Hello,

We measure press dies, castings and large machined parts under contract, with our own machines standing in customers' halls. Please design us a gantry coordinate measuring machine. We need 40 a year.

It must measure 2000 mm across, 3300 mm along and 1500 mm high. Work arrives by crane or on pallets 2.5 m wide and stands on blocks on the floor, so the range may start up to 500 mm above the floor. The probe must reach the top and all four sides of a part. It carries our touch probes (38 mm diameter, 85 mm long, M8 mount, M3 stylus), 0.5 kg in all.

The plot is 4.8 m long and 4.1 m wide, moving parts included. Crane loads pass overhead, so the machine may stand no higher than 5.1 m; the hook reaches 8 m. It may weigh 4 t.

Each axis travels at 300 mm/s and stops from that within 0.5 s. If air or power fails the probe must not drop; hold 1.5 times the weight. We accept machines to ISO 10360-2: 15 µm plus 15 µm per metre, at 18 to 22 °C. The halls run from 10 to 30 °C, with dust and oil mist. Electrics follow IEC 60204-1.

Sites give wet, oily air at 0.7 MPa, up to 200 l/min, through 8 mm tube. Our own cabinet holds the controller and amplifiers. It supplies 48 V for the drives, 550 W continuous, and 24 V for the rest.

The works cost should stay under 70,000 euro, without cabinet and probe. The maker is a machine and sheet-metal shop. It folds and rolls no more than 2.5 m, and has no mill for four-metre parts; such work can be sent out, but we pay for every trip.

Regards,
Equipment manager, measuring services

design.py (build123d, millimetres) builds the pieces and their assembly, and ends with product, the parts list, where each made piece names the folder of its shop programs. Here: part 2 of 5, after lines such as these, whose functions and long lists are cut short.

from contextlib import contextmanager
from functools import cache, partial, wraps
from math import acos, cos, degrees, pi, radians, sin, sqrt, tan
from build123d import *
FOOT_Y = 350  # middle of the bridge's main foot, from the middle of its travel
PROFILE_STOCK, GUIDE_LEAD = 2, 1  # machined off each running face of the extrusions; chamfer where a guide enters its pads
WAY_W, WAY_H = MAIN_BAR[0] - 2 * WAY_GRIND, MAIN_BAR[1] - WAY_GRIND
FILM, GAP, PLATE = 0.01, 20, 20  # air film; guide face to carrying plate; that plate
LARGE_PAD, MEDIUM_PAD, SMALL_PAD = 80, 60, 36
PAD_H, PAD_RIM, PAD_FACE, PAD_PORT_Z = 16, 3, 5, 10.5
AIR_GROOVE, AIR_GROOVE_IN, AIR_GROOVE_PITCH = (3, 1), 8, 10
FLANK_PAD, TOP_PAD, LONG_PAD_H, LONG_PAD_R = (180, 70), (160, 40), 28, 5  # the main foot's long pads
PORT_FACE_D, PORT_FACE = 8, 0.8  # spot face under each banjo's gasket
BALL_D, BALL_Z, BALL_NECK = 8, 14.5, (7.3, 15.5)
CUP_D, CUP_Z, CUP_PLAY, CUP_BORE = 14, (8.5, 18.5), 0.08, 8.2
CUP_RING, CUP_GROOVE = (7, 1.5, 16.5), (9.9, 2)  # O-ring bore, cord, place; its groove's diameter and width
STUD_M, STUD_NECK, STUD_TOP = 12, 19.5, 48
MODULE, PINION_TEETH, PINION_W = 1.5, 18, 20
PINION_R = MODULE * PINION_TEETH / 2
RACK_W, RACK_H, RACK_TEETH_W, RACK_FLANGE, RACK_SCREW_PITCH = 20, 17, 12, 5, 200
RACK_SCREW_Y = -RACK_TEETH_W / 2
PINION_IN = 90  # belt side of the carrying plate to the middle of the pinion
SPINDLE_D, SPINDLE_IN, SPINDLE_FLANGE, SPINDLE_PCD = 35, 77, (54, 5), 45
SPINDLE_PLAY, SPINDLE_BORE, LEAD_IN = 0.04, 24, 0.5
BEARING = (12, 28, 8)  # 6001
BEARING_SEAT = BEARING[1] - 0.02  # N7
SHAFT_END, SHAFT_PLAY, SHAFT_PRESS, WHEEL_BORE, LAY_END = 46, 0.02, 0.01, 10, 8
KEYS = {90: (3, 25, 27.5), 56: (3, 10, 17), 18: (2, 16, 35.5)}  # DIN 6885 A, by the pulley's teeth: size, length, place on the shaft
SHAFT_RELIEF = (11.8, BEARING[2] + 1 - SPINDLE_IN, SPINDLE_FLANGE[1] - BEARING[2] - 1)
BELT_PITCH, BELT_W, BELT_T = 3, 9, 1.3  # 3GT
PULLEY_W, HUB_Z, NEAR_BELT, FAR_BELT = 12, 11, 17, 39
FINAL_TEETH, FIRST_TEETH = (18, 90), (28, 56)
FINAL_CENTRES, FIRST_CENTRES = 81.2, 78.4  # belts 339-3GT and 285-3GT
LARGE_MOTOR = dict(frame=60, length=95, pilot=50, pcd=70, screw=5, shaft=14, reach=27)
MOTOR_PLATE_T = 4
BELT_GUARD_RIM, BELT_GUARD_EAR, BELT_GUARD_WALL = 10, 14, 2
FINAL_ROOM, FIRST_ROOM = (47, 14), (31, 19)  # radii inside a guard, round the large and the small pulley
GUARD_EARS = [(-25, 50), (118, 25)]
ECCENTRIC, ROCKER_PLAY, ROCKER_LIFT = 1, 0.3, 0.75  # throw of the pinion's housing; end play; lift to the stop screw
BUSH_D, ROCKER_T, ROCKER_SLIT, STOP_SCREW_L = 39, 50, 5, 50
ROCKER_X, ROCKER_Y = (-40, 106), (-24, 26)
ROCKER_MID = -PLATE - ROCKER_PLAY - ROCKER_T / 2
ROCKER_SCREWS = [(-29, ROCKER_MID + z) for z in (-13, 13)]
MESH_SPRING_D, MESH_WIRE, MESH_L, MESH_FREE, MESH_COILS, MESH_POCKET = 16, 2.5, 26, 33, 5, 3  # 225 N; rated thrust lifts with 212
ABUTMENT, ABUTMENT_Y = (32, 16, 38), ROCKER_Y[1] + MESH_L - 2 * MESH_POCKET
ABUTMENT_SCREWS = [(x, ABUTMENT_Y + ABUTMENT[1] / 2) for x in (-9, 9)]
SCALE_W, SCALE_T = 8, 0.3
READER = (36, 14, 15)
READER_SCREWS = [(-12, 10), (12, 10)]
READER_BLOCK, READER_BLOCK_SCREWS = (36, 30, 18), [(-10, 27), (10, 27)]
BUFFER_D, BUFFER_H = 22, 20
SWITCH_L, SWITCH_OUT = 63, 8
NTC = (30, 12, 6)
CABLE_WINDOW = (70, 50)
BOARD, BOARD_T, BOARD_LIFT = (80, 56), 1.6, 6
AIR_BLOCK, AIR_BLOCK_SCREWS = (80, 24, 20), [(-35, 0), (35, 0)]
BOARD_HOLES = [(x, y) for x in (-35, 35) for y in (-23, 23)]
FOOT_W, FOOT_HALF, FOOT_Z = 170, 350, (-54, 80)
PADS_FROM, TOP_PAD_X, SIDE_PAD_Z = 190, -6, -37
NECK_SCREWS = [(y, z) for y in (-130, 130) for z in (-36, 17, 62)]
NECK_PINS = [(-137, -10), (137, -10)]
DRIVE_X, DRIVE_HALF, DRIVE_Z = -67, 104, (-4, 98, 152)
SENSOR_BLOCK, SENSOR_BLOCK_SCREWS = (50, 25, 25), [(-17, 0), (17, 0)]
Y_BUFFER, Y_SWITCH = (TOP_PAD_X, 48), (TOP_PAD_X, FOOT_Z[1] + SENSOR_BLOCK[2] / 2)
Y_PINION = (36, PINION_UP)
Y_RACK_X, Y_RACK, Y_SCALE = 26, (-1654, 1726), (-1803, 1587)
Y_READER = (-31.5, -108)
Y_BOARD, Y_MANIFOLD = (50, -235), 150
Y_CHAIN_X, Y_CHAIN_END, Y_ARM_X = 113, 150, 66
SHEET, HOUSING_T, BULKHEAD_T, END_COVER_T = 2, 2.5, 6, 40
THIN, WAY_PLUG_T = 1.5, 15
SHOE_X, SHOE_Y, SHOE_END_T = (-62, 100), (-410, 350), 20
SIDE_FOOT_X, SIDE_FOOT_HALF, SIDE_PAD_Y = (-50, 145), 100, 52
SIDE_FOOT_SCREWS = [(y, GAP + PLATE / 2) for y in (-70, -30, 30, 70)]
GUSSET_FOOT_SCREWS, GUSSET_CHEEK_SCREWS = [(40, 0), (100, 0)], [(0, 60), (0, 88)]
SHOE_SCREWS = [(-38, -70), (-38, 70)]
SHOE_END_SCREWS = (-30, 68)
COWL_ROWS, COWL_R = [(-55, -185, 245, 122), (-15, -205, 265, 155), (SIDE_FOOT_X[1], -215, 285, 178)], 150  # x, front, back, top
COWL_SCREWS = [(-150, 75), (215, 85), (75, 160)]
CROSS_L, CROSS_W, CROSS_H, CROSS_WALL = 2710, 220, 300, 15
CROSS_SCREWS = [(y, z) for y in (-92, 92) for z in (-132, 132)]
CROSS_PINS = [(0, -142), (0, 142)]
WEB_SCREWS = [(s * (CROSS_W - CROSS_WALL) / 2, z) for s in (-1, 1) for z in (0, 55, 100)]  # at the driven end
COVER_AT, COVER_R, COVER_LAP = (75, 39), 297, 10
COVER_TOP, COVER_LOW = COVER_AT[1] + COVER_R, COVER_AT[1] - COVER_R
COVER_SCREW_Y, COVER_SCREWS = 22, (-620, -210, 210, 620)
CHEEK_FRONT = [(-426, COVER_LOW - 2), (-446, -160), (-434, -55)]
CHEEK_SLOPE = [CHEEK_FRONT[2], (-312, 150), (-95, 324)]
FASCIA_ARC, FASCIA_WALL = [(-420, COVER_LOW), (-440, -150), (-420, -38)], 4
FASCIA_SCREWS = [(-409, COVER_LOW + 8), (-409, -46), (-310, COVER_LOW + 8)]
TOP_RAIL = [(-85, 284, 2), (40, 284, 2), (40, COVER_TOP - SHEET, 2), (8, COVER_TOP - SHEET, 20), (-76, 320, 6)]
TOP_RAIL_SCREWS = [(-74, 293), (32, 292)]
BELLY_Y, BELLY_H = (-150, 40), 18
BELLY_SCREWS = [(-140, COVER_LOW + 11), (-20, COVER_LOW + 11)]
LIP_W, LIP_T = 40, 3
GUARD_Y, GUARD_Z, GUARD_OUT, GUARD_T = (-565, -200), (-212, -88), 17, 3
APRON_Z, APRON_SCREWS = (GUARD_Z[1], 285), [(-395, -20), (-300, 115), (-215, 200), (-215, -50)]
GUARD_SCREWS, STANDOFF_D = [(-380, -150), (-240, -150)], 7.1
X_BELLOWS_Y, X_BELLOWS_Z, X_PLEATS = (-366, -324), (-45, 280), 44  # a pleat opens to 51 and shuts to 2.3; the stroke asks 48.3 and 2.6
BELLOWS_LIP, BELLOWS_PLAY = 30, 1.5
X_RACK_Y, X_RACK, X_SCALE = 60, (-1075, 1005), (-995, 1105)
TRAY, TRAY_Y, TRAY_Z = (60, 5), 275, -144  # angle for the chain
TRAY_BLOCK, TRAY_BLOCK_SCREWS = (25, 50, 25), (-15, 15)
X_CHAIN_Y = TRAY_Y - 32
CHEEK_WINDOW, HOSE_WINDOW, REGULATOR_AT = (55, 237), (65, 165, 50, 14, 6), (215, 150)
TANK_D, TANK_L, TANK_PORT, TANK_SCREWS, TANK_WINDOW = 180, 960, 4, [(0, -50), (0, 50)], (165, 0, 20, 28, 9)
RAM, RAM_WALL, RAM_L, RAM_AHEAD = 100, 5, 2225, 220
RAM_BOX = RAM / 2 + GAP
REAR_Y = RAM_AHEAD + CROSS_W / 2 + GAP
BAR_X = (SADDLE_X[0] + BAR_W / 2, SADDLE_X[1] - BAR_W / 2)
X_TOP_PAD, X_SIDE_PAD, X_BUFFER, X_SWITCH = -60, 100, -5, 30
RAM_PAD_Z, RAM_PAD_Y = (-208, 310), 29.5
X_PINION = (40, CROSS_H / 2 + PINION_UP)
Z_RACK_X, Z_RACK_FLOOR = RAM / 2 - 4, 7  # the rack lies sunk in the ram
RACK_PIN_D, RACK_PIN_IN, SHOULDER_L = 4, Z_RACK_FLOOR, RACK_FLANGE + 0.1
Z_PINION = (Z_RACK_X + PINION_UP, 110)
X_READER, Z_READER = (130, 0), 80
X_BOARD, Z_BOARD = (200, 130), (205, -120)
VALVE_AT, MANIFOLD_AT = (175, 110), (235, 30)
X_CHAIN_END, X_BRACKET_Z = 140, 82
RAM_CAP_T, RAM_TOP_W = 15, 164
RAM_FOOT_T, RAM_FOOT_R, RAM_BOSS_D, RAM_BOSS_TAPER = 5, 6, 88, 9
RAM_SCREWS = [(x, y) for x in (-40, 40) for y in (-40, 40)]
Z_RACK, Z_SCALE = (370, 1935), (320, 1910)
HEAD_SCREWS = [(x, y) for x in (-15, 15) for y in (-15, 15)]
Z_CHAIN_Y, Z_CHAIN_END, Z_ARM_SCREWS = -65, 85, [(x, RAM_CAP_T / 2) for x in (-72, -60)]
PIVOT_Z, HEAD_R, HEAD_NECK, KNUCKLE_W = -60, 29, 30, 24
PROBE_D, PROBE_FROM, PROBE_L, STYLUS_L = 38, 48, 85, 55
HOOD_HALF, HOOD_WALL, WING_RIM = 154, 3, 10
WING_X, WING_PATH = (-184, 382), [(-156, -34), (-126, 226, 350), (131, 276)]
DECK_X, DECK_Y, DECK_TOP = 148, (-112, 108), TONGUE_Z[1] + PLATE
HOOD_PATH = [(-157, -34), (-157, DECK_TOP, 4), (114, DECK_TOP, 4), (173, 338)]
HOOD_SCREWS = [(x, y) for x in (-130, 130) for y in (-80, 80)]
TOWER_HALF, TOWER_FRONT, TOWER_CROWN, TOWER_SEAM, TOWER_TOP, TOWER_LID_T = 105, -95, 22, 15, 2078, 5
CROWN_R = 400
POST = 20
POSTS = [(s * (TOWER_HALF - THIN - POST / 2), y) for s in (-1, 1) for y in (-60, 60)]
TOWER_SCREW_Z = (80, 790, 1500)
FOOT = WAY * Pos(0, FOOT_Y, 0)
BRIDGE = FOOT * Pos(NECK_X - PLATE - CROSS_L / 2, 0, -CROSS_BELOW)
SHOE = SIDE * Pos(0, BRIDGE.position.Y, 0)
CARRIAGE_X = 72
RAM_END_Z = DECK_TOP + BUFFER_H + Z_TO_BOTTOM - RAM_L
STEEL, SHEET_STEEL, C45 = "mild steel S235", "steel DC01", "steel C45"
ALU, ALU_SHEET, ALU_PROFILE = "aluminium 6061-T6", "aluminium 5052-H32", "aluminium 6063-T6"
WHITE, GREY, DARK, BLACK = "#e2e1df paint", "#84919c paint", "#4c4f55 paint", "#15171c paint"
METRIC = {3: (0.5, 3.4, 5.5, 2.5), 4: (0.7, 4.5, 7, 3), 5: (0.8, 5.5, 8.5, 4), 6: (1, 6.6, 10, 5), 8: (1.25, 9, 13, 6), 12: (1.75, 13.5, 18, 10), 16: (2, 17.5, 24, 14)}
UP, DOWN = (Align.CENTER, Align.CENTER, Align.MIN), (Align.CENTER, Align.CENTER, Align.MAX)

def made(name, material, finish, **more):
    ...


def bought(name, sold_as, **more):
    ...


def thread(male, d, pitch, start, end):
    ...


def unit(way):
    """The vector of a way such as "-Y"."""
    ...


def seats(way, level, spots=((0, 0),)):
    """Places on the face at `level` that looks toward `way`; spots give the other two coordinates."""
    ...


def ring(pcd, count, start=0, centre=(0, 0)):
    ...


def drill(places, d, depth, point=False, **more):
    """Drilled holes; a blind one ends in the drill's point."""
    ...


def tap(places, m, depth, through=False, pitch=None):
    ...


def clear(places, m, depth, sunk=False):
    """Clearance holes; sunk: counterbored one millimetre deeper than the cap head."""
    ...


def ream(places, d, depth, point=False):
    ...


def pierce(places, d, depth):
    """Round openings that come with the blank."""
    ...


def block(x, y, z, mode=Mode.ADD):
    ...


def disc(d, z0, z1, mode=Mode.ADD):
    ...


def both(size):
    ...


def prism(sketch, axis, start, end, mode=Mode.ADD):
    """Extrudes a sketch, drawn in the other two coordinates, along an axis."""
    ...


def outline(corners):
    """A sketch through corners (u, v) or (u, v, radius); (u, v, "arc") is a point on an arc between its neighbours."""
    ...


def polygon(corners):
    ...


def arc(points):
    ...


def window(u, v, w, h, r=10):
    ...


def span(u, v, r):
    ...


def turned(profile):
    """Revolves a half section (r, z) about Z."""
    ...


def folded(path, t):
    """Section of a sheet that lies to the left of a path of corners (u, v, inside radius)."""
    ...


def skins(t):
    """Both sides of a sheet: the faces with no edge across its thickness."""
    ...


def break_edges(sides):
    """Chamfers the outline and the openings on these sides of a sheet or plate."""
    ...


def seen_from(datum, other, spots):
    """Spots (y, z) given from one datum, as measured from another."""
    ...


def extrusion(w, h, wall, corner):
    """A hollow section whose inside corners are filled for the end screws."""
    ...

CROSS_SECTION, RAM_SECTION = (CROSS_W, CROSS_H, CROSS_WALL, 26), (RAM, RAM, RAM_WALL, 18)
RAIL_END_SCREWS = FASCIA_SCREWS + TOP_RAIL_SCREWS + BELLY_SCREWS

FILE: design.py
TRAY_BLOCK_Z = TRAY_Z - TRAY[1] - TRAY_BLOCK[2] / 2
TRAY_SCREWS = [(X_CHAIN_Y + y, TRAY_BLOCK_Z) for y in TRAY_BLOCK_SCREWS]


def cheek(outward):
    """End plate of the bridge, from x = 0 outward: it carries the cross beam and all its covers."""
    out = unit(outward).X * PLATE
    back = [(COVER_AT[0], COVER_TOP + 2), (COVER_AT[0] + COVER_R + 2, COVER_AT[1]), (COVER_AT[0], COVER_LOW - 2)]
    prism(outline([*arc(CHEEK_FRONT), *arc(CHEEK_SLOPE)[1:], *arc(back)]), "X", 0, out)
    clear(seats(outward, out, CROSS_SCREWS), 12, PLATE, sunk=True)
    clear(seats(outward, out, RAIL_END_SCREWS + TRAY_SCREWS), 5, PLATE, sunk=True)
    ream(seats(outward, out, CROSS_PINS), 8, PLATE)


@made("Right cheek", ALU, WHITE)
def make_right_cheek():
    with BuildPart() as p:
        cheek("+X")
        prism(window(*CHEEK_WINDOW, *CABLE_WINDOW), "X", 0, PLATE, Mode.SUBTRACT)
        clear(seats("-X", 0, seen_from(BRIDGE, FOOT, NECK_SCREWS)), 12, PLATE, sunk=True)
        clear(seats("+X", PLATE, WEB_SCREWS), 8, PLATE, sunk=True)
        ream(seats("+X", PLATE, seen_from(BRIDGE, FOOT, NECK_PINS)), 8, PLATE)
        clear(seats("+X", PLATE, GUARD_SCREWS), 5, PLATE)
        tap(seats("+X", PLATE, APRON_SCREWS), 4, 8)
        break_edges(p.faces().sort_by(SortBy.AREA)[-2:])
    return p.part


@made("Left cheek", ALU, DARK)
def make_left_cheek():
    with BuildPart() as p:
        cheek("-X")
        clear(seats("-X", -PLATE, seen_from(BRIDGE, SHOE, SIDE_FOOT_SCREWS + GUSSET_CHEEK_SCREWS)), 8, PLATE)
        clear(seats("-X", -PLATE, seen_from(BRIDGE, SHOE, COWL_SCREWS)), 4, PLATE)
        clear(seats("-X", -PLATE, TANK_SCREWS), 8, PLATE, sunk=True)
        pierce(seats("-X", -PLATE), 24, PLATE)
        for opening in (HOSE_WINDOW, TANK_WINDOW):
            prism(window(*opening), "X", 0, -PLATE, Mode.SUBTRACT)
        tap(spread(REGULATOR, AIR_BLOCK_SCREWS), 4, 11)
        break_edges(p.faces().sort_by(SortBy.AREA)[-2:])
    return p.part


def with_bosses(section, hollow, spots):
    """An extruded section with a screw boss at each spot."""
    with BuildSketch(mode=Mode.PRIVATE) as s:
        add(section)
        add(hollow, mode=Mode.SUBTRACT)
        with Locations(*spots):
            Circle(6)
    return s.sketch


def fascia_section():
    """The bellows stand in the step of its ledge."""
    (y0, z0), (y1, z1), (_, z2) = FASCIA_ARC
    ledge, lip, t = X_BELLOWS_Y[1] + 4, -RAM_AHEAD - RAM_BOX, FASCIA_WALL
    kerb, floor = X_BELLOWS_Y[0] - BELLOWS_PLAY, X_BELLOWS_Z[0] - 1
    inside = [(y0 + t - 1, z0 + t), (y1 + t, z1), (y0 + t - 1, z2 - t)]
    section = outline([(lip, z0 + t), (lip, z0), *arc(FASCIA_ARC), (kerb, z2), (kerb, floor), (ledge, floor), (ledge, floor - t)])
    return with_bosses(section, outline([(0, z0 + t), *arc(inside), (kerb - t, z2 - t), (kerb - t, floor - t), (0, floor - t)]), FASCIA_SCREWS)


def on_bellows(side, z):
    """Where the crests (0) or the back (1) of the sloping bellows lie at a height."""
    return X_BELLOWS_Y[side] + z - X_BELLOWS_Z[0]


def top_rail_section():
    """The bellows lean on the sloping lip under it."""
    z = TOP_RAIL[0][1]
    y, wide = on_bellows(1, z) + BELLOWS_PLAY, FASCIA_WALL * sqrt(2)
    with BuildSketch(mode=Mode.PRIVATE) as section:
        add(outline(TOP_RAIL))
        add(outline([(y, z), (y - BELLOWS_LIP, z - BELLOWS_LIP, 1), (y + wide - BELLOWS_LIP, z - BELLOWS_LIP, 1), (y + wide, z)]))
    with BuildSketch(mode=Mode.PRIVATE) as hollow:
        add(outline([c[:2] for c in TOP_RAIL]))
        offset(amount=-FASCIA_WALL, kind=Kind.INTERSECTION)
        fillet(hollow.vertices(), 7)
    return with_bosses(section.sketch, hollow.sketch, TOP_RAIL_SCREWS)


def belly_section():
    low = COVER_LOW + SHEET
    webs = [y for y, _ in BELLY_SCREWS] + [BELLY_Y[1] + 2]
    with BuildSketch(mode=Mode.PRIVATE) as s:
        add(span(BELLY_Y, (low, low + BELLY_H), 2))
        for a, b in zip(webs, webs[1:]):
            add(span((a + 6, b - 6), (low + FASCIA_WALL, low + BELLY_H - FASCIA_WALL), 2), mode=Mode.SUBTRACT)
    return s.sketch


def cover_rail(section, screws):
    prism(section, "X", *both(CROSS_L))
    for way, x in zip(("-X", "+X"), both(CROSS_L)):
        tap(seats(way, x, screws), 5, 13)


COVER_SCREW_ROW = [(mid + x, COVER_SCREW_Y) for mid in both(CROSS_L / 2) for x in COVER_SCREWS]


@made("Fascia", ALU_PROFILE, WHITE)
def make_fascia():
    with BuildPart() as p:
        cover_rail(fascia_section(), FASCIA_SCREWS)
    return p.part


@made("Top rail", ALU_PROFILE, WHITE)
def make_top_rail():
    with BuildPart() as p:
        cover_rail(top_rail_section(), TOP_RAIL_SCREWS)
        tap(seats("+Z", COVER_TOP - SHEET, COVER_SCREW_ROW), 4, FASCIA_WALL, through=True)
    return p.part


@made("Belly rail", ALU_PROFILE, WHITE)
def make_belly_rail():
    with BuildPart() as p:
        cover_rail(belly_section(), BELLY_SCREWS)
        tap(seats("-Z", COVER_LOW + SHEET, COVER_SCREW_ROW), 4, FASCIA_WALL, through=True)
    return p.part


BACK_COVER_PATH = [(COVER_LAP, COVER_LOW), *[(COVER_AT[0] + COVER_R, z, COVER_R - 2 * SHEET) for z in (COVER_LOW, COVER_TOP)], (COVER_LAP, COVER_TOP)]


@made("Back cover", ALU_SHEET, WHITE)
def make_back_cover():
    """Half of the bridge's round back: the rolls take no more than 2500"""
    with BuildPart() as p:
        prism(folded(BACK_COVER_PATH, SHEET), "X", *both(CROSS_L / 2 - 1))
        pierce(seats("+Z", COVER_TOP, [(x, COVER_SCREW_Y) for x in COVER_SCREWS]), 5, 2 * COVER_R)
        break_edges(skins(SHEET))
    return p.part


@made("Slot lip", "rubber EPDM", "black rubber")
def make_slot_lip():
    """Narrows the slot that the ram runs in."""
    with BuildPart() as p:
        Box(CROSS_L - 4, LIP_W, LIP_T, align=DOWN)
    return p.part


@made("Beam guard", ALU_SHEET, WHITE)
def make_beam_guard():
    """Closes the finger gap between the bridge and the main beam."""
    with BuildPart() as p:
        prism(span(GUARD_Y, GUARD_Z, 3), "X", 0, GUARD_T)
        pierce(seats("+X", GUARD_T, GUARD_SCREWS), STANDOFF_D, GUARD_T)
        break_edges(skins(GUARD_T))
    return p.part


@made("Neck apron", ALU_SHEET, "#0b1524 paint")
def make_neck_apron():
    """Smooth shield ahead of the right cheek; the upright bellows fold behind it."""
    with BuildPart() as p:
        prism(span(GUARD_Y, APRON_Z, 6), "X", 0, SHEET)
        pierce(seats("+X", SHEET, APRON_SCREWS), 4.5, SHEET)
        pierce(seats("+X", SHEET, FASCIA_SCREWS[1:2]), 10, SHEET)
        break_edges(skins(SHEET))
    return p.part


@made("Guard wiper", "foam", "black rubber")
def make_guard_wiper():
    (y0, y1), (z0, z1), w = GUARD_Y, GUARD_Z, 12
    with BuildPart() as p:
        prism(outline([(y0 - w, z0 - w, 2), (y1, z0 - w, 2), (y1, z0 + w, 2), (y0 + w, z0 + w, 2), (y0 + w, z1, 2), (y0 - w, z1, 2)]), "X", 0, 10)
    return p.part


SHOE_TOP = GAP + PLATE + SHEET
SHOE_PATH = [(SHOE_X[1], 1), (SHOE_X[1], SHOE_TOP, SHEET), (SHOE_X[0], SHOE_TOP, SHEET), (SHOE_X[0], 1)]
SHOE_ENDS = (SHOE_Y[0] + SHOE_END_T / 2, SHOE_Y[1] - SHOE_END_T / 2)
SHOE_END_ROW = [(x, y) for y in SHOE_ENDS for x in SHOE_END_SCREWS]


@made("Shoe cover", ALU_SHEET, WHITE)
def make_shoe_cover():
    with BuildPart() as p:
        prism(folded(SHOE_PATH, SHEET), "Y", *SHOE_Y)
        prism(span((-22, 200), both(2 * SIDE_FOOT_HALF + 2), 4), "Z", 0, SHOE_TOP, Mode.SUBTRACT)
        pierce(seats("+Z", SHOE_TOP, SHOE_SCREWS + SHOE_END_ROW), 4.5, SHEET)
        break_edges(skins(SHEET))
    return p.part


@made("Shoe end", ALU, WHITE)
def make_shoe_end():
    with BuildPart() as p:
        prism(span((SHOE_X[0] + SHEET + 0.5, SHOE_X[1] - SHEET - 0.5), (1, SHOE_TOP - SHEET), 3), "Y", *both(SHOE_END_T))
        tap(seats("+Z", SHOE_TOP - SHEET, [(x, 0) for x in SHOE_END_SCREWS]), 4, 8)
    return p.part


def cowl_body(wall):
    """The cowl's outside, or the room in it: arches that shrink from the cheek toward the shoe's outer side."""
    with BuildPart(mode=Mode.PRIVATE) as p:
        arches = []
        for x, y0, y1, top in COWL_ROWS:
            low, high, lean = SHOE_TOP + 1 - wall, top - wall, 0.75 * (top - SHOE_TOP)
            a, b = y0 + wall * 0.5, y1 - wall * 0.5
            arches.append(Plane.YZ.offset(x + wall) * outline([(a, low), (b, low), (b - lean, high, COWL_R - wall), (a + lean, high, COWL_R - wall)]))
        loft(arches, ruled=True)
    return p.part


@made("Cowl", "PA12", DARK)
def make_cowl():
    with BuildPart() as p:
        add(cowl_body(0))
        with BuildPart(mode=Mode.SUBTRACT):
            add(cowl_body(HOOD_WALL))
            for y, z in COWL_SCREWS:
                block((SIDE_FOOT_X[1] - 14, 200), (y - 7, y + 7), (z - 7, 300), Mode.SUBTRACT)
        pierce(seats("+X", SIDE_FOOT_X[1], COWL_SCREWS), 5, 14)
    return p.part


# ---------------------------------------------------------------- hood and tower


def tower_path(grow=0):
    """The tower's plan, from its rear left corner round the crowned front."""
    a, front = TOWER_HALF + grow, TOWER_FRONT - grow
    return [(-a, a, 8 + grow), (-a, front, 8 + grow), (0, front - TOWER_CROWN, CROWN_R), (a, front, 8 + grow), (a, a, 8 + grow)]


@made("Hood", ALU_SHEET, GREY)
def make_hood():
    with BuildPart() as p:
        prism(folded(HOOD_PATH, HOOD_WALL), "X", *both(2 * HOOD_HALF))
        prism(outline(tower_path(3)), "Z", DECK_TOP - 10, DECK_TOP + HOOD_WALL, Mode.SUBTRACT)
        pierce(seats("+Z", DECK_TOP + HOOD_WALL, HOOD_SCREWS), 5, HOOD_WALL)
        break_edges(skins(HOOD_WALL))
    return p.part


@made("Hood side", ALU_SHEET, GREY)
def make_hood_side():
    """Open under the wing, but for a rim that the wing is welded to."""
    (y0, z0), (y1, z1, r), (y2, z2) = WING_PATH
    rim = [(y2, z2 - WING_RIM), (y1 + WING_RIM, z1 - WING_RIM, r - WING_RIM), (y0 + WING_RIM, z0)]
    with BuildPart() as p:
        prism(outline([*HOOD_PATH, (y2, HOOD_PATH[-1][1], 2), *rim]), "X", *both(HOOD_WALL))
        break_edges(skins(HOOD_WALL))
    return p.part


def wing(root, tip):
    with BuildPart() as p:
        prism(folded(WING_PATH, HOOD_WALL), "X", root, tip)
        break_edges(skins(HOOD_WALL))
    return p.part


@made("Left wing", ALU_SHEET, GREY)
def make_left_wing():
    return wing(-HOOD_HALF, WING_X[0])


@made("Right wing", ALU_SHEET, GREY)
def make_right_wing():
    return wing(HOOD_HALF, WING_X[1])


def wing_plate(side, reach):
    """Fills a wing down to `reach` past the bellows' crests or back."""
    z, rail = WING_PATH[0][1], WING_PATH[2][0]
    y = on_bellows(side, z) + RAM_AHEAD + reach
    with BuildPart() as p:
        prism(outline([*WING_PATH, (rail, z + rail - y, 2), (y, z, 2)]), "X", *both(HOOD_WALL))
        break_edges(skins(HOOD_WALL))
    return p.part


@made("Wing end", ALU_SHEET, GREY)
def make_wing_end():
    """Closes a wing above the bellows, which pass under it."""
    return wing_plate(0, -4)


@made("Wing wall", ALU_SHEET, GREY)
def make_wing_wall():
    """Carries the bellows' end frame inside a wing"""
    return wing_plate(1, 0)


TOWER_FRONT_PATH = [(-TOWER_HALF, TOWER_SEAM - 0.5), *tower_path()[1:4], (TOWER_HALF, TOWER_SEAM - 0.5)]
TOWER_BACK_PATH = [(TOWER_HALF, TOWER_SEAM + 0.5), tower_path()[4], tower_path()[0], (-TOWER_HALF, TOWER_SEAM + 0.5)]


def tower_shell(path, y):
    with BuildPart() as p:
        prism(folded(path, THIN), "Z", 1, TOWER_TOP - DECK_TOP - 0.5)
        pierce(seats("+X", TOWER_HALF, [(y, z) for z in TOWER_SCREW_Z]), 5, 2 * TOWER_HALF)
        break_edges(skins(THIN))
    return p.part


@made("Tower front", ALU_SHEET, WHITE)
def make_tower_front():
    return tower_shell(TOWER_FRONT_PATH, POSTS[0][1])


@made("Tower back", ALU_SHEET, WHITE)
def make_tower_back():
    return tower_shell(TOWER_BACK_PATH, POSTS[1][1])


@made("Tower lid", ALU_SHEET, WHITE)
def make_tower_lid():
    with BuildPart() as p:
        prism(outline(tower_path()), "Z", 0, TOWER_LID_T)
        pierce(seats("+Z", TOWER_LID_T, POSTS), 6, TOWER_LID_T)
        pierce(seats("+Z", TOWER_LID_T), 60, TOWER_LID_T)
    return p.part


# ---------------------------------------------------------------- ram and probe head


def ram_section():
    """One wall is thickened behind the rack's seat."""
    with BuildSketch(mode=Mode.PRIVATE) as s:
        add(extrusion(*RAM_SECTION))
        add(span((Z_RACK_X - Z_RACK_FLOOR, RAM / 2 - 1), both(RACK_W + 2 * RAM_WALL), 3))
    return s.sketch


@made("Ram", ALU_PROFILE, "#dcdcdc aluminium")
def make_ram():
    with BuildPart() as p:
        prism(ram_section(), "Z", 0, RAM_L)
        Box(RAM, RAM, RAM_L, align=UP, mode=Mode.INTERSECT)
        chamfer([e for end in p.faces().filter_by(Axis.Z) for e in end.outer_wire().edges()], GUIDE_LEAD)
        tap(seats("-Z", 0, RAM_SCREWS) + seats("+Z", RAM_L, RAM_SCREWS), 5, 13)
        prism(span(both(RACK_W + 0.6), (Z_RACK[0] - 9, Z_RACK[1] + 9), 8.5), "X", Z_RACK_X, RAM, Mode.SUBTRACT)
        tap(seats("+X", Z_RACK_X, [(-RACK_SCREW_Y, z) for z in rack_screws(Z_RACK)]), 3, Z_RACK_FLOOR, through=True)
        ream(seats("+X", Z_RACK_X, [(-RACK_SCREW_Y, sum(Z_RACK) / 2)]), RACK_PIN_D, Z_RACK_FLOOR)
    return p.part


@made("Ram foot", ALU, "#1c2028 aluminium")
def make_ram_foot():
    """A thin flange and a tapered boss: the probe clears its corners when fully raised."""
    with BuildPart() as p:
        prism(window(0, 0, RAM, RAM, RAM_FOOT_R), "Z", -RAM_FOOT_T, 0)
        disc(RAM_BOSS_D, -RAM_CAP_T, 0)
        chamfer(p.edges().group_by(Axis.Z)[0], RAM_BOSS_TAPER)
        clear(seats("-Z", -RAM_FOOT_T, RAM_SCREWS), 5, RAM_FOOT_T)
        clear(seats("-Z", -RAM_CAP_T, HEAD_SCREWS), 3, RAM_CAP_T)
        drill(seats("-Z", -RAM_CAP_T), 20, RAM_CAP_T)
    return p.part


HEAD = "indexing probe head, servo motor and encoder in each of two axes, 24 V 12 W, 0.6 N m"


@bought("Head mount", HEAD, material=ALU, finish="#1c2028 aluminium", grams=250)
def make_head_mount():
    """Flange, plug and swivel motor."""
    top = -RAM_CAP_T - PIVOT_Z
    with BuildPart() as p:
        turned([(0, top + 20), (9.9, top + 20), (9.9, top), (28, top), (28, HEAD_NECK + 5), (19, HEAD_NECK), (0, HEAD_NECK)])
        disc(16.1, HEAD_NECK, HEAD_NECK + 6, Mode.SUBTRACT)
        disc(22.1, HEAD_NECK + 5.95, HEAD_NECK + 11.05, Mode.SUBTRACT)
        tap(seats("+Z", top, HEAD_SCREWS), 3, 6)
    return p.part


@bought("Head swivel", HEAD, material=ALU, finish="#1c2028 aluminium", grams=480)
def make_head_swivel():
    with BuildPart() as p:
        Sphere(HEAD_R)
        disc(36, 0, HEAD_NECK - 0.05)
        disc(16, 0, HEAD_NECK + 6)
        disc(22, HEAD_NECK + 6, HEAD_NECK + 11)
        block(both(80), both(KNUCKLE_W + 0.1), (-40, 24), Mode.SUBTRACT)
        pierce(seats("+Y", 20.1), 10.1, 40.2)
    return p.part


@bought("Head knuckle", HEAD, material=ALU, finish="aluminium", grams=170)
def make_head_knuckle():
    with BuildPart() as p:
        Cylinder(22, KNUCKLE_W, rotation=(90, 0, 0))
        Cylinder(5, 40, rotation=(90, 0, 0))
        disc(22, -PROBE_FROM, 0)
        tap(seats("-Z", -PROBE_FROM), 8, 10)  # M8 probe adaptor
    return p.part


@bought("Probe", "touch-trigger probe, 38 x 85, M8 mount, M3 stylus", material=ALU, finish=BLACK, grams=190, threads=[thread(True, 8, 1.25, (0, 0, 0), (0, 0, 8))])
def make_probe():
    with BuildPart() as p:
        disc(PROBE_D, -PROBE_L, 0)
        chamfer(p.edges().filter_by(GeomType.CIRCLE), 3)
        disc(8, 0, 8)
        tap(seats("-Z", -PROBE_L), 3, 6)
    return p.part


@bought("Stylus", "stylus M3, 55 long, ruby ball 6", material="stainless steel 304", finish="steel", grams=4, threads=[thread(True, 3, 0.5, (0, 0, 0), (0, 0, 4))])
def make_stylus():
    with BuildPart() as p:
        turned([(0, 4), (1.5, 4), (1.5, 0), (4, 0), (4, -8), (1.5, -14), (1.5, -STYLUS_L), (0, -STYLUS_L)])
        with Locations((0, 0, -STYLUS_L)):
            Sphere(3)
    return p.part


def rack_screws(ends, pinned=False):
    """pinned: a pin stands in place of the middle screw."""
    count = int((ends[1] - ends[0] - 60) // RACK_SCREW_PITCH)
    return [sum(ends) / 2 + (k - count / 2) * RACK_SCREW_PITCH for k in range(count + 1) if not (pinned and 2 * k == count)]


# ---------------------------------------------------------------- air bearings


def facing(origin, out, ahead):
    """A place whose Z looks toward `out` and whose X toward `ahead`."""
    return Plane(origin, x_dir=unit(ahead), z_dir=unit(out)).location


def lifted(places, z):
    return [p * Pos(0, 0, z) for p in places]


def spread(place, spots, z=0):
    return [place * Pos(u, v, z) for u, v in spots]


# Each pad's place lies on its guide face, with X toward its air port
FOOT_ENDS = [(-1, "+Y"), (1, "-Y")]
Y_TOP_PADS = [facing((TOP_PAD_X, end * (PADS_FROM + TOP_PAD[0] / 2), 0), "+Z", port) for end, port in FOOT_ENDS]
Y_SIDE_PADS = [facing((x, end * (PADS_FROM + FLANK_PAD[0] / 2), SIDE_PAD_Z), out, port) for end, port in FOOT_ENDS for x, out in zip(both(WAY_W), ("-X", "+X"))]
SHOE_PADS = [facing((0, y, 0), "+Z", "+X") for y in both(2 * SIDE_PAD_Y)]
BARS = list(zip(BAR_X, ("+X", "-X")))
X_LOWER_PADS, X_UPPER_PADS = ([facing((x, RAM_AHEAD + X_TOP_PAD, z), out, port) for x, port in BARS] for z, out in zip(both(CROSS_H), ("-Z", "+Z")))
X_FRONT_PADS, X_REAR_PADS = ([facing((x, RAM_AHEAD + y, z), out, port) for x, port in BARS for z in both(2 * X_SIDE_PAD)] for y, out in zip(both(CROSS_W), ("-Y", "+Y")))
LEVELS = list(zip(RAM_PAD_Z, ("+Z", "-Z")))
Z_FRONT_PADS, Z_REAR_PADS = ([facing((x, y, z), out, port) for z, port in LEVELS for x in both(2 * RAM_PAD_Y)] for y, out in zip(both(RAM), ("-Y", "+Y")))
Z_SIDE_PADS = [facing((x, y, z), out, port) for z, port in LEVELS for x, out in zip(both(RAM), ("-X", "+X")) for y in both(2 * RAM_PAD_Y)]


def air_rings(d):
    return range(d // 2 - AIR_GROOVE_IN, BALL_D, -AIR_GROOVE_PITCH)


def pad_holes(length, top):
    """Pocket for the ball's cup, and the air's way from a spot-faced port to the grooves."""
    port, groove_z = seats("+X", length / 2, [(0, PAD_PORT_Z)]), PAD_FACE + AIR_GROOVE[1]
    drill(seats("+Z", top), CUP_D, top - CUP_Z[0], flat=True)
    drill(seats("-Z", groove_z, [(length / 2 - AIR_GROOVE_IN, 0)]), 2, PAD_PORT_Z - groove_z, point=True)
    drill(port, PORT_FACE_D, PORT_FACE, flat=True)
    tap(lifted(port, -PORT_FACE), 3, 6)


def pad_cap(d):
    """Cap of an air pad: the graphite is bonded to the lands between its air grooves."""
    (wide, deep), rings = AIR_GROOVE, air_rings(d)
    with BuildPart() as p:
        disc(d, 1, PAD_H)
        chamfer(p.edges().group_by(Axis.Z)[-1], 1)
        disc(d - 2 * PAD_RIM, 1, PAD_FACE, Mode.SUBTRACT)
        with BuildSketch(Plane.XY.offset(PAD_FACE)):
            for r in rings:
                Circle(r + wide / 2)
                Circle(r - wide / 2, mode=Mode.SUBTRACT)
            for r in rings[1:]:
                with Locations((-r - AIR_GROOVE_PITCH / 2, 0)):
                    Rectangle(AIR_GROOVE_PITCH, wide)
        extrude(amount=deep, mode=Mode.SUBTRACT)
        pad_holes(d, PAD_H)
    return p.part


@made("Large pad", ALU, "#2d5da8 aluminium")
def make_large_pad():
    return pad_cap(LARGE_PAD)


@made("Medium pad", ALU, "#2d5da8 aluminium")
def make_medium_pad():
    return pad_cap(MEDIUM_PAD)


@made("Small pad", ALU, "#2d5da8 aluminium")
def make_small_pad():
    return pad_cap(SMALL_PAD)


def graphite(d):
    with BuildPart() as p:
        disc(d - 2 * PAD_RIM - 0.15, FILM, PAD_FACE)
        chamfer(p.edges().filter_by(GeomType.CIRCLE), 0.5)
    return p.part


@bought("Large graphite", "porous graphite disc 74 x 5", material="graphite", finish="#303032 paint", grams=37)
def make_large_graphite():
    return graphite(LARGE_PAD)


@bought("Medium graphite", "porous graphite disc 54 x 5", material="graphite", finish="#303032 paint", grams=20)
def make_medium_graphite():
    return graphite(MEDIUM_PAD)


@bought("Small graphite", "porous graphite disc 30 x 5", material="graphite", finish="#303032 paint", grams=6)
def make_small_graphite():
    return graphite(SMALL_PAD)


def air_track(length, width):
    """Corners of a long pad's air groove: once round, then down the middle."""
    x, y = length / 2 - AIR_GROOVE_IN, width / 2 - AIR_GROOVE_IN
    return [(x, 0), (x, y), (-x, y), (-x, -y), (x, -y), (x, 0), (-x, 0)]


def long_pad(size):
    """Of steel, so that it stays flat under its load."""
    (wide, deep), track = AIR_GROOVE, [Vector(c) for c in air_track(*size)]
    with BuildPart() as p:
        prism(window(0, 0, *size, LONG_PAD_R), "Z", PAD_FACE, LONG_PAD_H)
        with BuildSketch(Plane.XY.offset(PAD_FACE)):
            for a, b in zip(track, track[1:]):
                SlotCenterPoint((a + b) / 2, b, wide)
        extrude(amount=deep, mode=Mode.SUBTRACT)
        pad_holes(size[0], LONG_PAD_H)
    return p.part


@made("Flank pad", STEEL, "zinc steel")
def make_flank_pad():
    return long_pad(FLANK_PAD)


@made("Top pad", STEEL, "zinc steel")
def make_top_pad():
    return long_pad(TOP_PAD)

def long_graphite(size):
    with BuildPart() as p:
        prism(window(0, 0, *size, LONG_PAD_R), "Z", FILM, PAD_FACE)
        chamfer(p.edges().group_by(Axis.Z)[0], 0.5)
    return p.part


@bought("Flank graphite", "porous graphite plate 180 x 70 x 5, edges sealed", material="graphite", finish="#303032 paint", grams=110)
def make_flank_graphite():
    return long_graphite(FLANK_PAD)


@bought("Top graphite", "porous graphite plate 160 x 40 x 5, edges sealed", material="graphite", finish="#303032 paint", grams=56)
def make_top_graphite():
    return long_graphite(TOP_PAD)


BALL_END = arc([(BALL_D / 2 * sin(radians(a)), BALL_Z - BALL_D / 2 * cos(radians(a))) for a in (0, 45, 90)])
STUD_PROFILE = [*BALL_END, (BALL_D / 2, STUD_NECK), (STUD_M / 2 - 1, STUD_NECK), (STUD_M / 2, STUD_NECK + 1), (STUD_M / 2, STUD_TOP)]
STUD_SLOT = (2, 2.5)


@made("Ball stud", C45, "blackened steel", threads=[thread(True, STUD_M, 1, (0, 0, STUD_NECK), (0, 0, STUD_TOP))])
def make_ball_stud():
    """Its hardened ball snaps through the ring in the pad's cup, which then lies in the neck."""
    with BuildPart() as p:
        turned([*STUD_PROFILE, (0, STUD_TOP)])
        disc(BALL_D + 1, BALL_NECK[1], STUD_NECK, Mode.SUBTRACT)
        disc(*BALL_NECK, STUD_NECK)
        block(both(STUD_M), both(STUD_SLOT[0]), (STUD_TOP - STUD_SLOT[1], STUD_TOP), Mode.SUBTRACT)
    return p.part


CUP_FLOOR = BALL_Z - BALL_D / 2 / sin(radians(59)) + CUP_BORE / 2 / tan(radians(59))
CUP_GROOVE_Z = [CUP_RING[2] + z for z in both(CUP_GROOVE[1])]


@made("Ball cup", "bearing steel 100Cr6", "blackened steel")
def make_ball_cup():
    """Hardened conical seat, bonded in each pad."""
    with BuildPart() as p:
        disc(CUP_D - CUP_PLAY, *CUP_Z)
        drill(seats("+Z", CUP_Z[1]), CUP_BORE, CUP_Z[1] - CUP_FLOOR, point=True)
        disc(CUP_GROOVE[0], *CUP_GROOVE_Z, Mode.SUBTRACT)
    return p.part


@bought("Cup ring", f"ORING {CUP_RING[0]}x{CUP_RING[1]}")
def make_cup_ring():
    return o_ring(CUP_RING)


def stud_holes(pads):
    tap(lifted(pads, GAP + PLATE), STUD_M, PLATE, through=True, pitch=1)


TEE_OUT = 7
HOSE_OUT = TEE_OUT - PORT_FACE  # from a pad's rim to its hose
BANJO = dict(material="brass C360", finish="chrome", grams=3, threads=[thread(True, 3, 0.5, (0, 0, 0), (0, 0, -4))])


def banjo(bored):
    with BuildPart() as p:
        disc(3, -4, 0)
        disc(7, 0, TEE_OUT + 4)
        pierce(seats("+X", 4, [(0, TEE_OUT)]), 4.2, bored)
        disc(1.5, -4, TEE_OUT, Mode.SUBTRACT)
    return p.part


@bought("Hose tee", "banjo tee M3 for 4 mm air hose", **BANJO)
def make_hose_tee():
    return banjo(8)


@bought("Hose elbow", "banjo elbow M3 for 4 mm air hose", **BANJO)
def make_hose_elbow():
    return banjo(5.5)


# ---------------------------------------------------------------- drives

# Each drive's place lies on its pinion, on the belt side of the plate, with X toward the lay shaft and Y away from the rack.
# The pinion's housing is clamped in a rocker that swings on the lay shaft's housing, and a spring holds both flanks in mesh.
Y_DRIVE = facing((DRIVE_X, *Y_PINION), "-X", "-Y")
X_DRIVE = facing((X_PINION[0], REAR_Y + PLATE, X_PINION[1]), "+Y", "-X")
Z_DRIVE = facing((Z_PINION[0], -RAM_BOX - PLATE, Z_PINION[1]), "-Y", "-Z")
PINION_AT = Rot(0, 0, -90)  # a tooth points at the rack
LAY_AT = Pos(FINAL_CENTRES) * Rot(0, 0, 90)
MOTOR_AT = LAY_AT * Pos(FIRST_CENTRES)
MESH_SPRING_AT = seats("+Y", ROCKER_Y[1] - MESH_POCKET, [(0, ROCKER_MID)])[0]
SPINDLE_SCREWS = ring(SPINDLE_PCD, 4, 45)


def motor_slots(motor):
    return [(x, y) for x in both(motor["frame"] - 16) for y in both(motor["frame"] + 26)]


def drive_seat(place):
    """What a plate needs to carry a drive."""
    frame, motor = LARGE_MOTOR["frame"], place * MOTOR_AT
    pierce([place * Pos(0, ECCENTRIC)], SPINDLE_D + 4, PLATE)
    pierce([place * LAY_AT], SPINDLE_D, PLATE)
    extrude(Plane(motor) * window(0, 0, frame + 8, frame + 6, 6), amount=-PLATE, dir=place.z_axis.direction, mode=Mode.SUBTRACT)
    tap(spread(place * LAY_AT, SPINDLE_SCREWS) + spread(motor, motor_slots(LARGE_MOTOR)) + spread(place, GUARD_EARS), 4, 9)
    clear(spread(place, ABUTMENT_SCREWS), 5, PLATE)


def spindle_housing(throw, gap):
    flange, top = SPINDLE_FLANGE
    with Locations((0, throw)):
        disc(SPINDLE_D - SPINDLE_PLAY, -SPINDLE_IN, gap)
        disc(flange, gap, top)
    disc(SPINDLE_BORE, -SPINDLE_IN, top, Mode.SUBTRACT)
    disc(BEARING_SEAT, top - BEARING[2], top, Mode.SUBTRACT)
    disc(BEARING_SEAT, -SPINDLE_IN, BEARING[2] - SPINDLE_IN, Mode.SUBTRACT)
    rims = edges().filter_by(GeomType.CIRCLE).group_by(Axis.Z)
    chamfer(rims[0] + rims[-1], LEAD_IN)


@made("Spindle housing", ALU, "aluminium")
def make_spindle_housing():
    top = SPINDLE_FLANGE[1]
    with BuildPart() as p:
        spindle_housing(0, 0)
        clear(seats("+Z", top, SPINDLE_SCREWS), 4, top)
    return p.part


@made("Eccentric housing", ALU, "aluminium")
def make_eccentric_housing():
    """Turned in the rocker's clamp by a pin in its rim, it slackens or tensions the final belt."""
    flange, top = SPINDLE_FLANGE
    rim = seats("+X", flange / 2, [(0, top / 2)])[0]
    with BuildPart() as p:
        spindle_housing(ECCENTRIC, ROCKER_PLAY)
        drill([Pos(0, ECCENTRIC) * Rot(0, 0, a) * rim for a in range(0, 360, 90)], 2.5, 6, point=True)
    return p.part


def rocker_plan():
    with BuildSketch(mode=Mode.PRIVATE) as s:
        add(span(ROCKER_X, ROCKER_Y, 4))
        for spot, d in (((0, ECCENTRIC), SPINDLE_D), ((FINAL_CENTRES, 0), BUSH_D)):
            with Locations(spot):
                Circle(d / 2, mode=Mode.SUBTRACT)
    return s.sketch


@made("Rocker", ALU, "aluminium")
def make_rocker():
    z, slit = [ROCKER_MID + s for s in both(ROCKER_T)], [ECCENTRIC + s for s in both(ROCKER_SLIT)]
    with BuildPart() as p:
        prism(rocker_plan(), "Z", *z)
        block((ROCKER_X[0], 0), slit, z, Mode.SUBTRACT)
        clear(seats("+Y", ROCKER_Y[1], ROCKER_SCREWS), 6, ROCKER_Y[1] - slit[1])
        tap(seats("-Y", ROCKER_Y[0], ROCKER_SCREWS), 6, slit[0] - ROCKER_Y[0], through=True)
        drill(lifted([MESH_SPRING_AT], MESH_POCKET), MESH_SPRING_D + 1, MESH_POCKET, flat=True)
    return p.part


@bought("Rocker bush", "wrapped bush ISO 3547, PTFE lined, 35 x 39 x 50", material="phosphor bronze", finish="brass")
def make_rocker_bush():
    return sleeve(BUSH_D + 0.04, SPINDLE_D, ROCKER_T)


@made("Spring abutment", ALU, "aluminium")
def make_spring_abutment():
    """Its screw guides the spring, and stops the rocker before the teeth can ride out."""
    w, h, length = ABUTMENT
    with BuildPart() as p:
        block(both(w), (ABUTMENT_Y, ABUTMENT_Y + h), (-PLATE - length, -PLATE))
        tap(seats("+Y", ABUTMENT_Y + h, [(0, ROCKER_MID)]), 6, h, through=True)
        drill(seats("-Y", ABUTMENT_Y, [(0, ROCKER_MID)]), MESH_SPRING_D + 1, MESH_POCKET, flat=True)
        tap(seats("+Z", -PLATE, ABUTMENT_SCREWS), 5, 12)
    return p.part


@made("Mesh spring", "spring steel", "blackened steel")
def make_mesh_spring():
    return sleeve(MESH_SPRING_D, MESH_SPRING_D - 2 * MESH_WIRE, MESH_L)


def shaft_steps(*steps):
    """Half section of a drive shaft from its outer end to the bearing shoulder; steps are (diameter, where it starts)."""
    steps = [*[(d - SHAFT_PLAY, z) for d, z in steps], (BEARING[0] + SHAFT_PRESS, SPINDLE_FLANGE[1] - 0.5), (16, -SPINDLE_IN)]
    return [c for (d, z), (_, end) in zip(steps, steps[1:]) for c in ((d / 2 - 0.5, z), (d / 2, z - 0.5), (d / 2, end))] + [(8, -SPINDLE_IN)]


PINION_Z = (-PINION_IN - PINION_W / 2, -PINION_IN + PINION_W / 2)
PINION_PROFILE = [*shaft_steps((WHEEL_BORE, SHAFT_END)), (8, PINION_Z[1])]
LAY_PROFILE = [*shaft_steps((LAY_END, SHAFT_END), (WHEEL_BORE, 25)), (8, -SPINDLE_IN - 5)]
PINION_KEYS, LAY_KEYS = FINAL_TEETH[1:], (FIRST_TEETH[1], FINAL_TEETH[0])


def involute_gear():
    base, tip, root = PINION_R * cos(radians(20)), PINION_R + MODULE, PINION_R - 1.25 * MODULE
    unroll = lambda r: tan(acos(base / r)) - acos(base / r)
    half = lambda r: pi / (2 * PINION_TEETH) + unroll(PINION_R) - unroll(max(r, base))
    flank = [(root,), (base,), (PINION_R, "arc"), (tip,)]
    corners = []
    for k in range(PINION_TEETH):
        for side in (-1, 1):
            for r, *kind in flank[::-side]:
                a = 2 * pi * k / PINION_TEETH + side * half(r)
                corners.append((r * cos(a), r * sin(a), *kind))
    return outline(corners)


def key_floor(teeth):
    return PULLEYS[teeth][0] / 2 - 0.6 * KEYS[teeth][0]


def key(teeth, mode=Mode.ADD):
    size, length, z = KEYS[teeth]
    with BuildSketch(mode=Mode.PRIVATE) as s:
        with Locations((0, z)):
            SlotOverall(length, size, rotation=90)
    prism(s.sketch, "X", key_floor(teeth), key_floor(teeth) + size, mode)


def shaft(profile, pulleys):
    """Relieved between its bearing seats, with a keyway for each pulley."""
    turned([(0, SHAFT_END), *profile, (0, profile[-1][1])])
    disc(16, *SHAFT_RELIEF[1:], Mode.SUBTRACT)
    disc(*SHAFT_RELIEF)
    for teeth in pulleys:
        key(teeth, Mode.SUBTRACT)


@cache
def make_key(teeth):
    with BuildPart() as p:
        key(teeth)
    return p.part


@made("Pinion shaft", "alloy steel 42CrMo4", "steel")
def make_pinion_shaft():
    with BuildPart() as p:
        shaft(PINION_PROFILE, PINION_KEYS)
        prism(involute_gear(), "Z", *PINION_Z)
    return p.part


@made("Lay shaft", "alloy steel 42CrMo4", "steel")
def make_lay_shaft():
    with BuildPart() as p:
        shaft(LAY_PROFILE, LAY_KEYS)
    return p.part


def sleeve(outside, bore, length):
    with BuildPart() as p:
        disc(outside, 0, length)
        disc(bore, 0, length, Mode.SUBTRACT)
    return p.part


SHAFT_SPACER = (16, WHEEL_BORE + 0.2, HUB_Z - SPINDLE_FLANGE[1])


@bought("Shaft spacer", "steel spacer sleeve 16 x 10.2 x 6", material=STEEL, finish="zinc steel")
def make_shaft_spacer():
    return sleeve(*SHAFT_SPACER)


@bought("Bearing inner ring", "BEARING 6001")
def make_bearing_inner_ring():
    return sleeve(17.1, BEARING[0], BEARING[2])


@bought("Bearing outer ring", "BEARING 6001")
def make_bearing_outer_ring():
    return sleeve(BEARING[1], 17.2, BEARING[2])


def tip_radius(teeth):
    return teeth * BELT_PITCH / (2 * pi) - 0.38


# Teeth: bore, hub diameter and length, set screw, its length, its place
PULLEYS = {18: (LAY_END, 20, 6.5, 3, 5, -9.2), 28: (LARGE_MOTOR["shaft"], 30, 6.5, 3, 5, -9.2), 56: (WHEEL_BORE, 0, 0, 5, 8, 0), 90: (WHEEL_BORE, 28, FAR_BELT - PULLEY_W / 2 - HUB_Z, 5, 8, -11)}


def pulley(teeth):
    bore, hub, hub_l, m, _, screw_z = PULLEYS[teeth]
    r, half = tip_radius(teeth), PULLEY_W / 2
    with BuildPart() as p:
        with BuildSketch():
            Circle(r)
            with PolarLocations(r - 0.3, teeth):
                Circle(0.9, mode=Mode.SUBTRACT)
        extrude(amount=half, both=True)
        if hub:
            disc(hub, -half - hub_l, -half)
        if hub > 2 * r:
            disc(hub, half, half + 1)
        disc(bore, -40, 10, Mode.SUBTRACT)
        if teeth in KEYS:
            size = KEYS[teeth][0]
            block((0, key_floor(teeth) + size + 0.2), both(size), (-40, 10), Mode.SUBTRACT)
        tap(seats("+X", hub / 2 or r, [(0, screw_z)]), m, (hub / 2 or r) - bore / 2 + 1, through=True)
    return p.part


@bought("Small pulley", "timing pulley 3GT, 18 teeth, bore 8 with keyway", material=ALU, finish="aluminium")
def make_small_pulley():
    return pulley(FINAL_TEETH[0])


@bought("Large pulley", "timing pulley 3GT, 90 teeth, bore 10 with keyway", material=ALU, finish="aluminium")
def make_large_pulley():
    return pulley(FINAL_TEETH[1])


@bought("Motor pulley", "timing pulley 3GT, 28 teeth, bore 14", material=ALU, finish="aluminium")
def make_motor_pulley():
    return pulley(FIRST_TEETH[0])


@bought("Lay pulley", "timing pulley 3GT, 56 teeth, bore 10 with keyway", material=ALU, finish="aluminium")
def make_lay_pulley():
    return pulley(FIRST_TEETH[1])


def belt_line(b, a, centres):
    """Round a large circle b at the origin and a small one a along X."""
    c = (b - a) / centres
    s = sqrt(1 - c * c)
    return outline([(b * c, b * s), (-b, 0, "arc"), (b * c, -b * s), (centres + a * c, -a * s), (centres + a, 0, "arc"), (centres + a * c, a * s)])


def belt(teeth, centres):
    small, large = map(tip_radius, teeth)
    with BuildPart() as p:
        prism(belt_line(large + BELT_T, small + BELT_T, centres), "Z", *both(BELT_W))
        prism(belt_line(large, small, centres), "Z", *both(BELT_W), Mode.SUBTRACT)
    return p.part


@bought("Final belt", "toothed belt 339-3GT-9, 3 mm pitch", material="rubber CR", finish="black rubber")
def make_final_belt():
    return belt(FINAL_TEETH, FINAL_CENTRES)


@bought("First belt", "toothed belt 285-3GT-9, 3 mm pitch", material="rubber CR", finish="black rubber")
def make_first_belt():
    return belt(FIRST_TEETH, FIRST_CENTRES)


@made("Belt guard", "PA12", "grey plastic")
def make_belt_guard():
    """Its rim stands off the plate by less than a finger."""

    def shell(grow, mode):
        prism(belt_line(*[r + grow for r in FINAL_ROOM], FINAL_CENTRES), "Z", BELT_GUARD_RIM, SHAFT_END + 2 + grow, mode)
        prism(LAY_AT * belt_line(*[r + grow for r in FIRST_ROOM], FIRST_CENTRES), "Z", BELT_GUARD_RIM, LARGE_MOTOR["reach"] + 2 + grow, mode)

    with BuildPart() as p:
        shell(BELT_GUARD_WALL, Mode.ADD)
        ears = seats("+Z", BELT_GUARD_EAR, GUARD_EARS)
        with Locations(*ears):
            Cylinder(11, BELT_GUARD_EAR - BELT_GUARD_RIM, align=DOWN)
            Cylinder(5, BELT_GUARD_EAR, align=DOWN)
        shell(0, Mode.SUBTRACT)
        pierce(ears, 5, BELT_GUARD_EAR)
    return p.part


def motor_plate(motor):
    """Its slots tension the belt."""
    with BuildPart() as p:
        with BuildSketch():
            RectangleRounded(motor["frame"] + 8, motor["frame"] + 42, 4)
            Circle(motor["pilot"] / 2 + 0.2, mode=Mode.SUBTRACT)
            with Locations(*ring(motor["pcd"], 4, 45)):
                Circle(METRIC[motor["screw"]][1] / 2, mode=Mode.SUBTRACT)
            with Locations(*motor_slots(motor)):
                SlotOverall(10, 4.5, mode=Mode.SUBTRACT)
        extrude(amount=MOTOR_PLATE_T)
    return p.part


@made("Large motor plate", STEEL, "zinc steel")
def make_large_motor_plate():
    return motor_plate(LARGE_MOTOR)


def motor_case(motor):
    frame, length = motor["frame"], motor["length"]
    with BuildPart() as p:
        prism(window(0, 0, frame, frame, 4), "Z", 20 - length, 0)
        disc(frame - 2, -length, 20 - length)
        disc(motor["pilot"], 0, 2.5)
        disc(motor["shaft"] + 0.06, 15 - length, 2.5, Mode.SUBTRACT)
        disc(frame * 0.55 + 0.6, 24.9 - length, -14.9, Mode.SUBTRACT)
        tap(seats("+Z", 0, ring(motor["pcd"], 4, 45)), motor["screw"], 10)
    return p.part


def motor_rotor(motor):
    with BuildPart() as p:
        disc(motor["shaft"], 16 - motor["length"], motor["reach"])
        disc(motor["frame"] * 0.55, 25 - motor["length"], -15)
        block((motor["shaft"] / 2 - 0.5, 10), both(20), (4, motor["reach"]), Mode.SUBTRACT)
    return p.part


LARGE_SERVO = "brushless DC servo motor with encoder, 60 frame, 48 V 200 W, 0.64 N m, 3000 rpm"


@bought("Large motor", LARGE_SERVO, finish=BLACK, grams=720)
def make_large_motor():
    return motor_case(LARGE_MOTOR)


@bought("Large motor rotor", LARGE_SERVO, finish="steel", grams=280)
def make_large_motor_rotor():
    return motor_rotor(LARGE_MOTOR)


def rack(ends, mesh, pinned=False):
    """A rack along X with a gap at `mesh`, and to one side a screwing flange with a pin hole in its middle."""
    pitch, slope, root = pi * MODULE, tan(radians(20)), RACK_H - 2.25 * MODULE
    wide, narrow = pitch / 4 + MODULE * slope, pitch / 4 - 1.25 * MODULE * slope
    gaps = [mesh + k * pitch for k in range(int((ends[0] - mesh) / pitch) + 1, int((ends[1] - mesh) / pitch))]
    teeth = [(x + u, z) for x in gaps for u, z in ((-wide, RACK_H), (-narrow, root), (narrow, root), (wide, RACK_H))]
    side = polygon([(ends[0], 0), (ends[0], RACK_H), *teeth, (ends[1], RACK_H), (ends[1], 0)])
    with BuildPart() as p:
        block(ends, both(RACK_W), (0, RACK_FLANGE))
        pierce(seats("+Z", RACK_FLANGE, [(x, RACK_SCREW_Y) for x in rack_screws(ends, pinned)]), 4.8, RACK_FLANGE)
        pierce(seats("+Z", RACK_FLANGE, [(sum(ends) / 2, RACK_SCREW_Y)]), RACK_PIN_D, RACK_FLANGE)
        prism(side, "Y", RACK_W / 2, RACK_W / 2 - RACK_TEETH_W)
    return p.part


@bought("Y rack", "ground flanged rack, module 1.5, 3380 long", material=C45, finish="steel")
def make_y_rack():
    return rack(Y_RACK, FOOT_Y + Y_PINION[0])


@bought("X rack", "ground flanged rack, module 1.5, 2080 long", material=C45, finish="steel")
def make_x_rack():
    """Pinned at its middle and free to slide under its shoulder screws, so that warmth does not bow the aluminium beam."""
    return rack(X_RACK, CARRIAGE_X + X_PINION[0], pinned=True)


@bought("Z rack", "ground flanged rack, module 1.5, 1565 long", material=C45, finish="steel")
def make_z_rack():
    """Pinned at its middle and free to slide under its shoulder screws, so that warmth does not bow the aluminium ram."""
    return rack(Z_RACK, Z_PINION[1] - RAM_END_Z)


# ---------------------------------------------------------------- scales, switches, boards, air and chains

Y_READER_AT = facing((*Y_READER, 0), "+Z", "-Y")
X_READER_AT = facing((X_READER[0], RAM_AHEAD - CROSS_W / 2, X_READER[1]), "-Y", "+X")
Z_READER_AT = facing((-RAM / 2, 0, Z_READER), "-X", "+Z")
Y_BOARD_AT = facing((*Y_BOARD, FOOT_Z[1]), "+Z", "+Y")
X_BOARD_AT = facing((X_BOARD[0], REAR_Y + PLATE, X_BOARD[1]), "+Y", "-X")
Z_BOARD_AT = facing((Z_BOARD[0], RAM_BOX, Z_BOARD[1]), "-Y", "-X")
FOOT_MANIFOLDS = [Pos(0, y, FOOT_Z[1]) for y in both(2 * Y_MANIFOLD)]
SENSOR_BLOCKS = [Pos(Y_SWITCH[0], y, FOOT_Z[1]) for y in both(2 * FOOT_HALF - SENSOR_BLOCK[1])]
MANIFOLD, VALVE = (facing((x, RAM_BOX, z), "-Y", "+Z") for x, z in (MANIFOLD_AT, VALVE_AT))
REGULATOR = facing((0, *REGULATOR_AT), "+X", "+Z")
Y_CHAIN_AT = facing((Y_CHAIN_X, Y_CHAIN_END, -WAY_H), "+Z", "+Y")
X_CHAIN_AT = facing((X_CHAIN_END, RAM_AHEAD + X_CHAIN_Y, TRAY_Z), "+Z", "-X")
POST_FACE = POSTS[2][0] - POST / 2
Z_CHAIN_AT = facing((POST_FACE, Z_CHAIN_Y, RAM_L + Z_CHAIN_END), "-X", "-Z")


def scale_tape(ends):
    with BuildPart() as p:
        block(ends, both(SCALE_W), (0, SCALE_T))
    return p.part


TAPE = dict(material="stainless steel 304", finish="#d8cfa8 steel")


@bought("Y scale", "self-adhesive steel tape scale, 20 um pitch, with reference mark, 3390 long", **TAPE)
def make_y_scale():
    return scale_tape(Y_SCALE)


@bought("X scale", "self-adhesive steel tape scale, 20 um pitch, with reference mark, 2100 long", **TAPE)
def make_x_scale():
    return scale_tape(X_SCALE)


@bought("Z scale", "self-adhesive steel tape scale, 20 um pitch, with reference mark, 1590 long", **TAPE)
def make_z_scale():
    return scale_tape(Z_SCALE)


@bought("Scale reader", "optical linear encoder read head, 5 V 0.5 W, 0.1 um, RS-422 with reference pulse", finish=BLACK, grams=25)
def make_scale_reader():
    with BuildPart() as p:
        block(both(READER[0]), both(READER[1]), (1, 1 + READER[2]))
        pierce(seats("-Y", -READER[1] / 2, READER_SCREWS), 3.4, READER[1])
    return p.part


@made("Reader block", ALU, "aluminium")
def make_reader_block():
    with BuildPart() as p:
        prism(span(both(READER_BLOCK[0]), (READER[1] / 2, READER[1] / 2 + READER_BLOCK[1]), 2), "Z", 0, READER_BLOCK[2])
        tap(seats("-Z", 0, READER_BLOCK_SCREWS), 4, 11)
        tap(seats("-Y", READER[1] / 2, READER_SCREWS), 3, 7)
    return p.part


@bought("Limit sensor", "photoelectric proximity sensor M12x1 with background suppression, 24 V 0.3 W, two PNP outputs, normally closed, set to 80 and 16 mm", finish="chrome", grams=40, threads=[thread(True, STUD_M, 1, (0, 0, SWITCH_OUT - 1), (0, 0, SWITCH_OUT - SWITCH_L))])
def make_limit_sensor():
    with BuildPart() as p:
        disc(STUD_M, SWITCH_OUT - SWITCH_L, SWITCH_OUT - 1)
        disc(10.5, SWITCH_OUT - 1, SWITCH_OUT)
    return p.part


@bought("Buffer", "profile damper 22 x 20, 10 of stroke, 21 J, with M6 stud", material="TPE", finish="black rubber", grams=10, threads=[thread(True, 6, 1, (0, 0, 0), (0, 0, -10))])
def make_buffer():
    with BuildPart() as p:
        turned([(0, 0), *arc([(BUFFER_D / 2 - 2, 0), (BUFFER_D / 2, BUFFER_H / 2), (BUFFER_D / 2 - 2, BUFFER_H)]), (0, BUFFER_H)])
        disc(6, -10, 0)
    return p.part


@bought("Temperature sensor", "NTC 10k surface temperature sensor", finish=BLACK, grams=5)
def make_temperature_sensor():
    with BuildPart() as p:
        Box(*NTC, align=UP)
    return p.part


@made("Axis board", "FR4", "green plastic")
def make_axis_board():
    """Gathers one axis: both end sensors, reader supply, counts and reference pulse, scale temperature, brake valve."""
    with BuildPart() as p:
        prism(window(0, 0, *BOARD, 2), "Z", 0, BOARD_T)
        pierce(seats("+Z", BOARD_T, BOARD_HOLES), 3.2, BOARD_T)
    return p.part


@bought("Board spacer", "nylon spacer 6 x 3.2 x 6", material="PA6", finish="white plastic")
def make_board_spacer():
    return sleeve(6, 3.2, BOARD_LIFT)
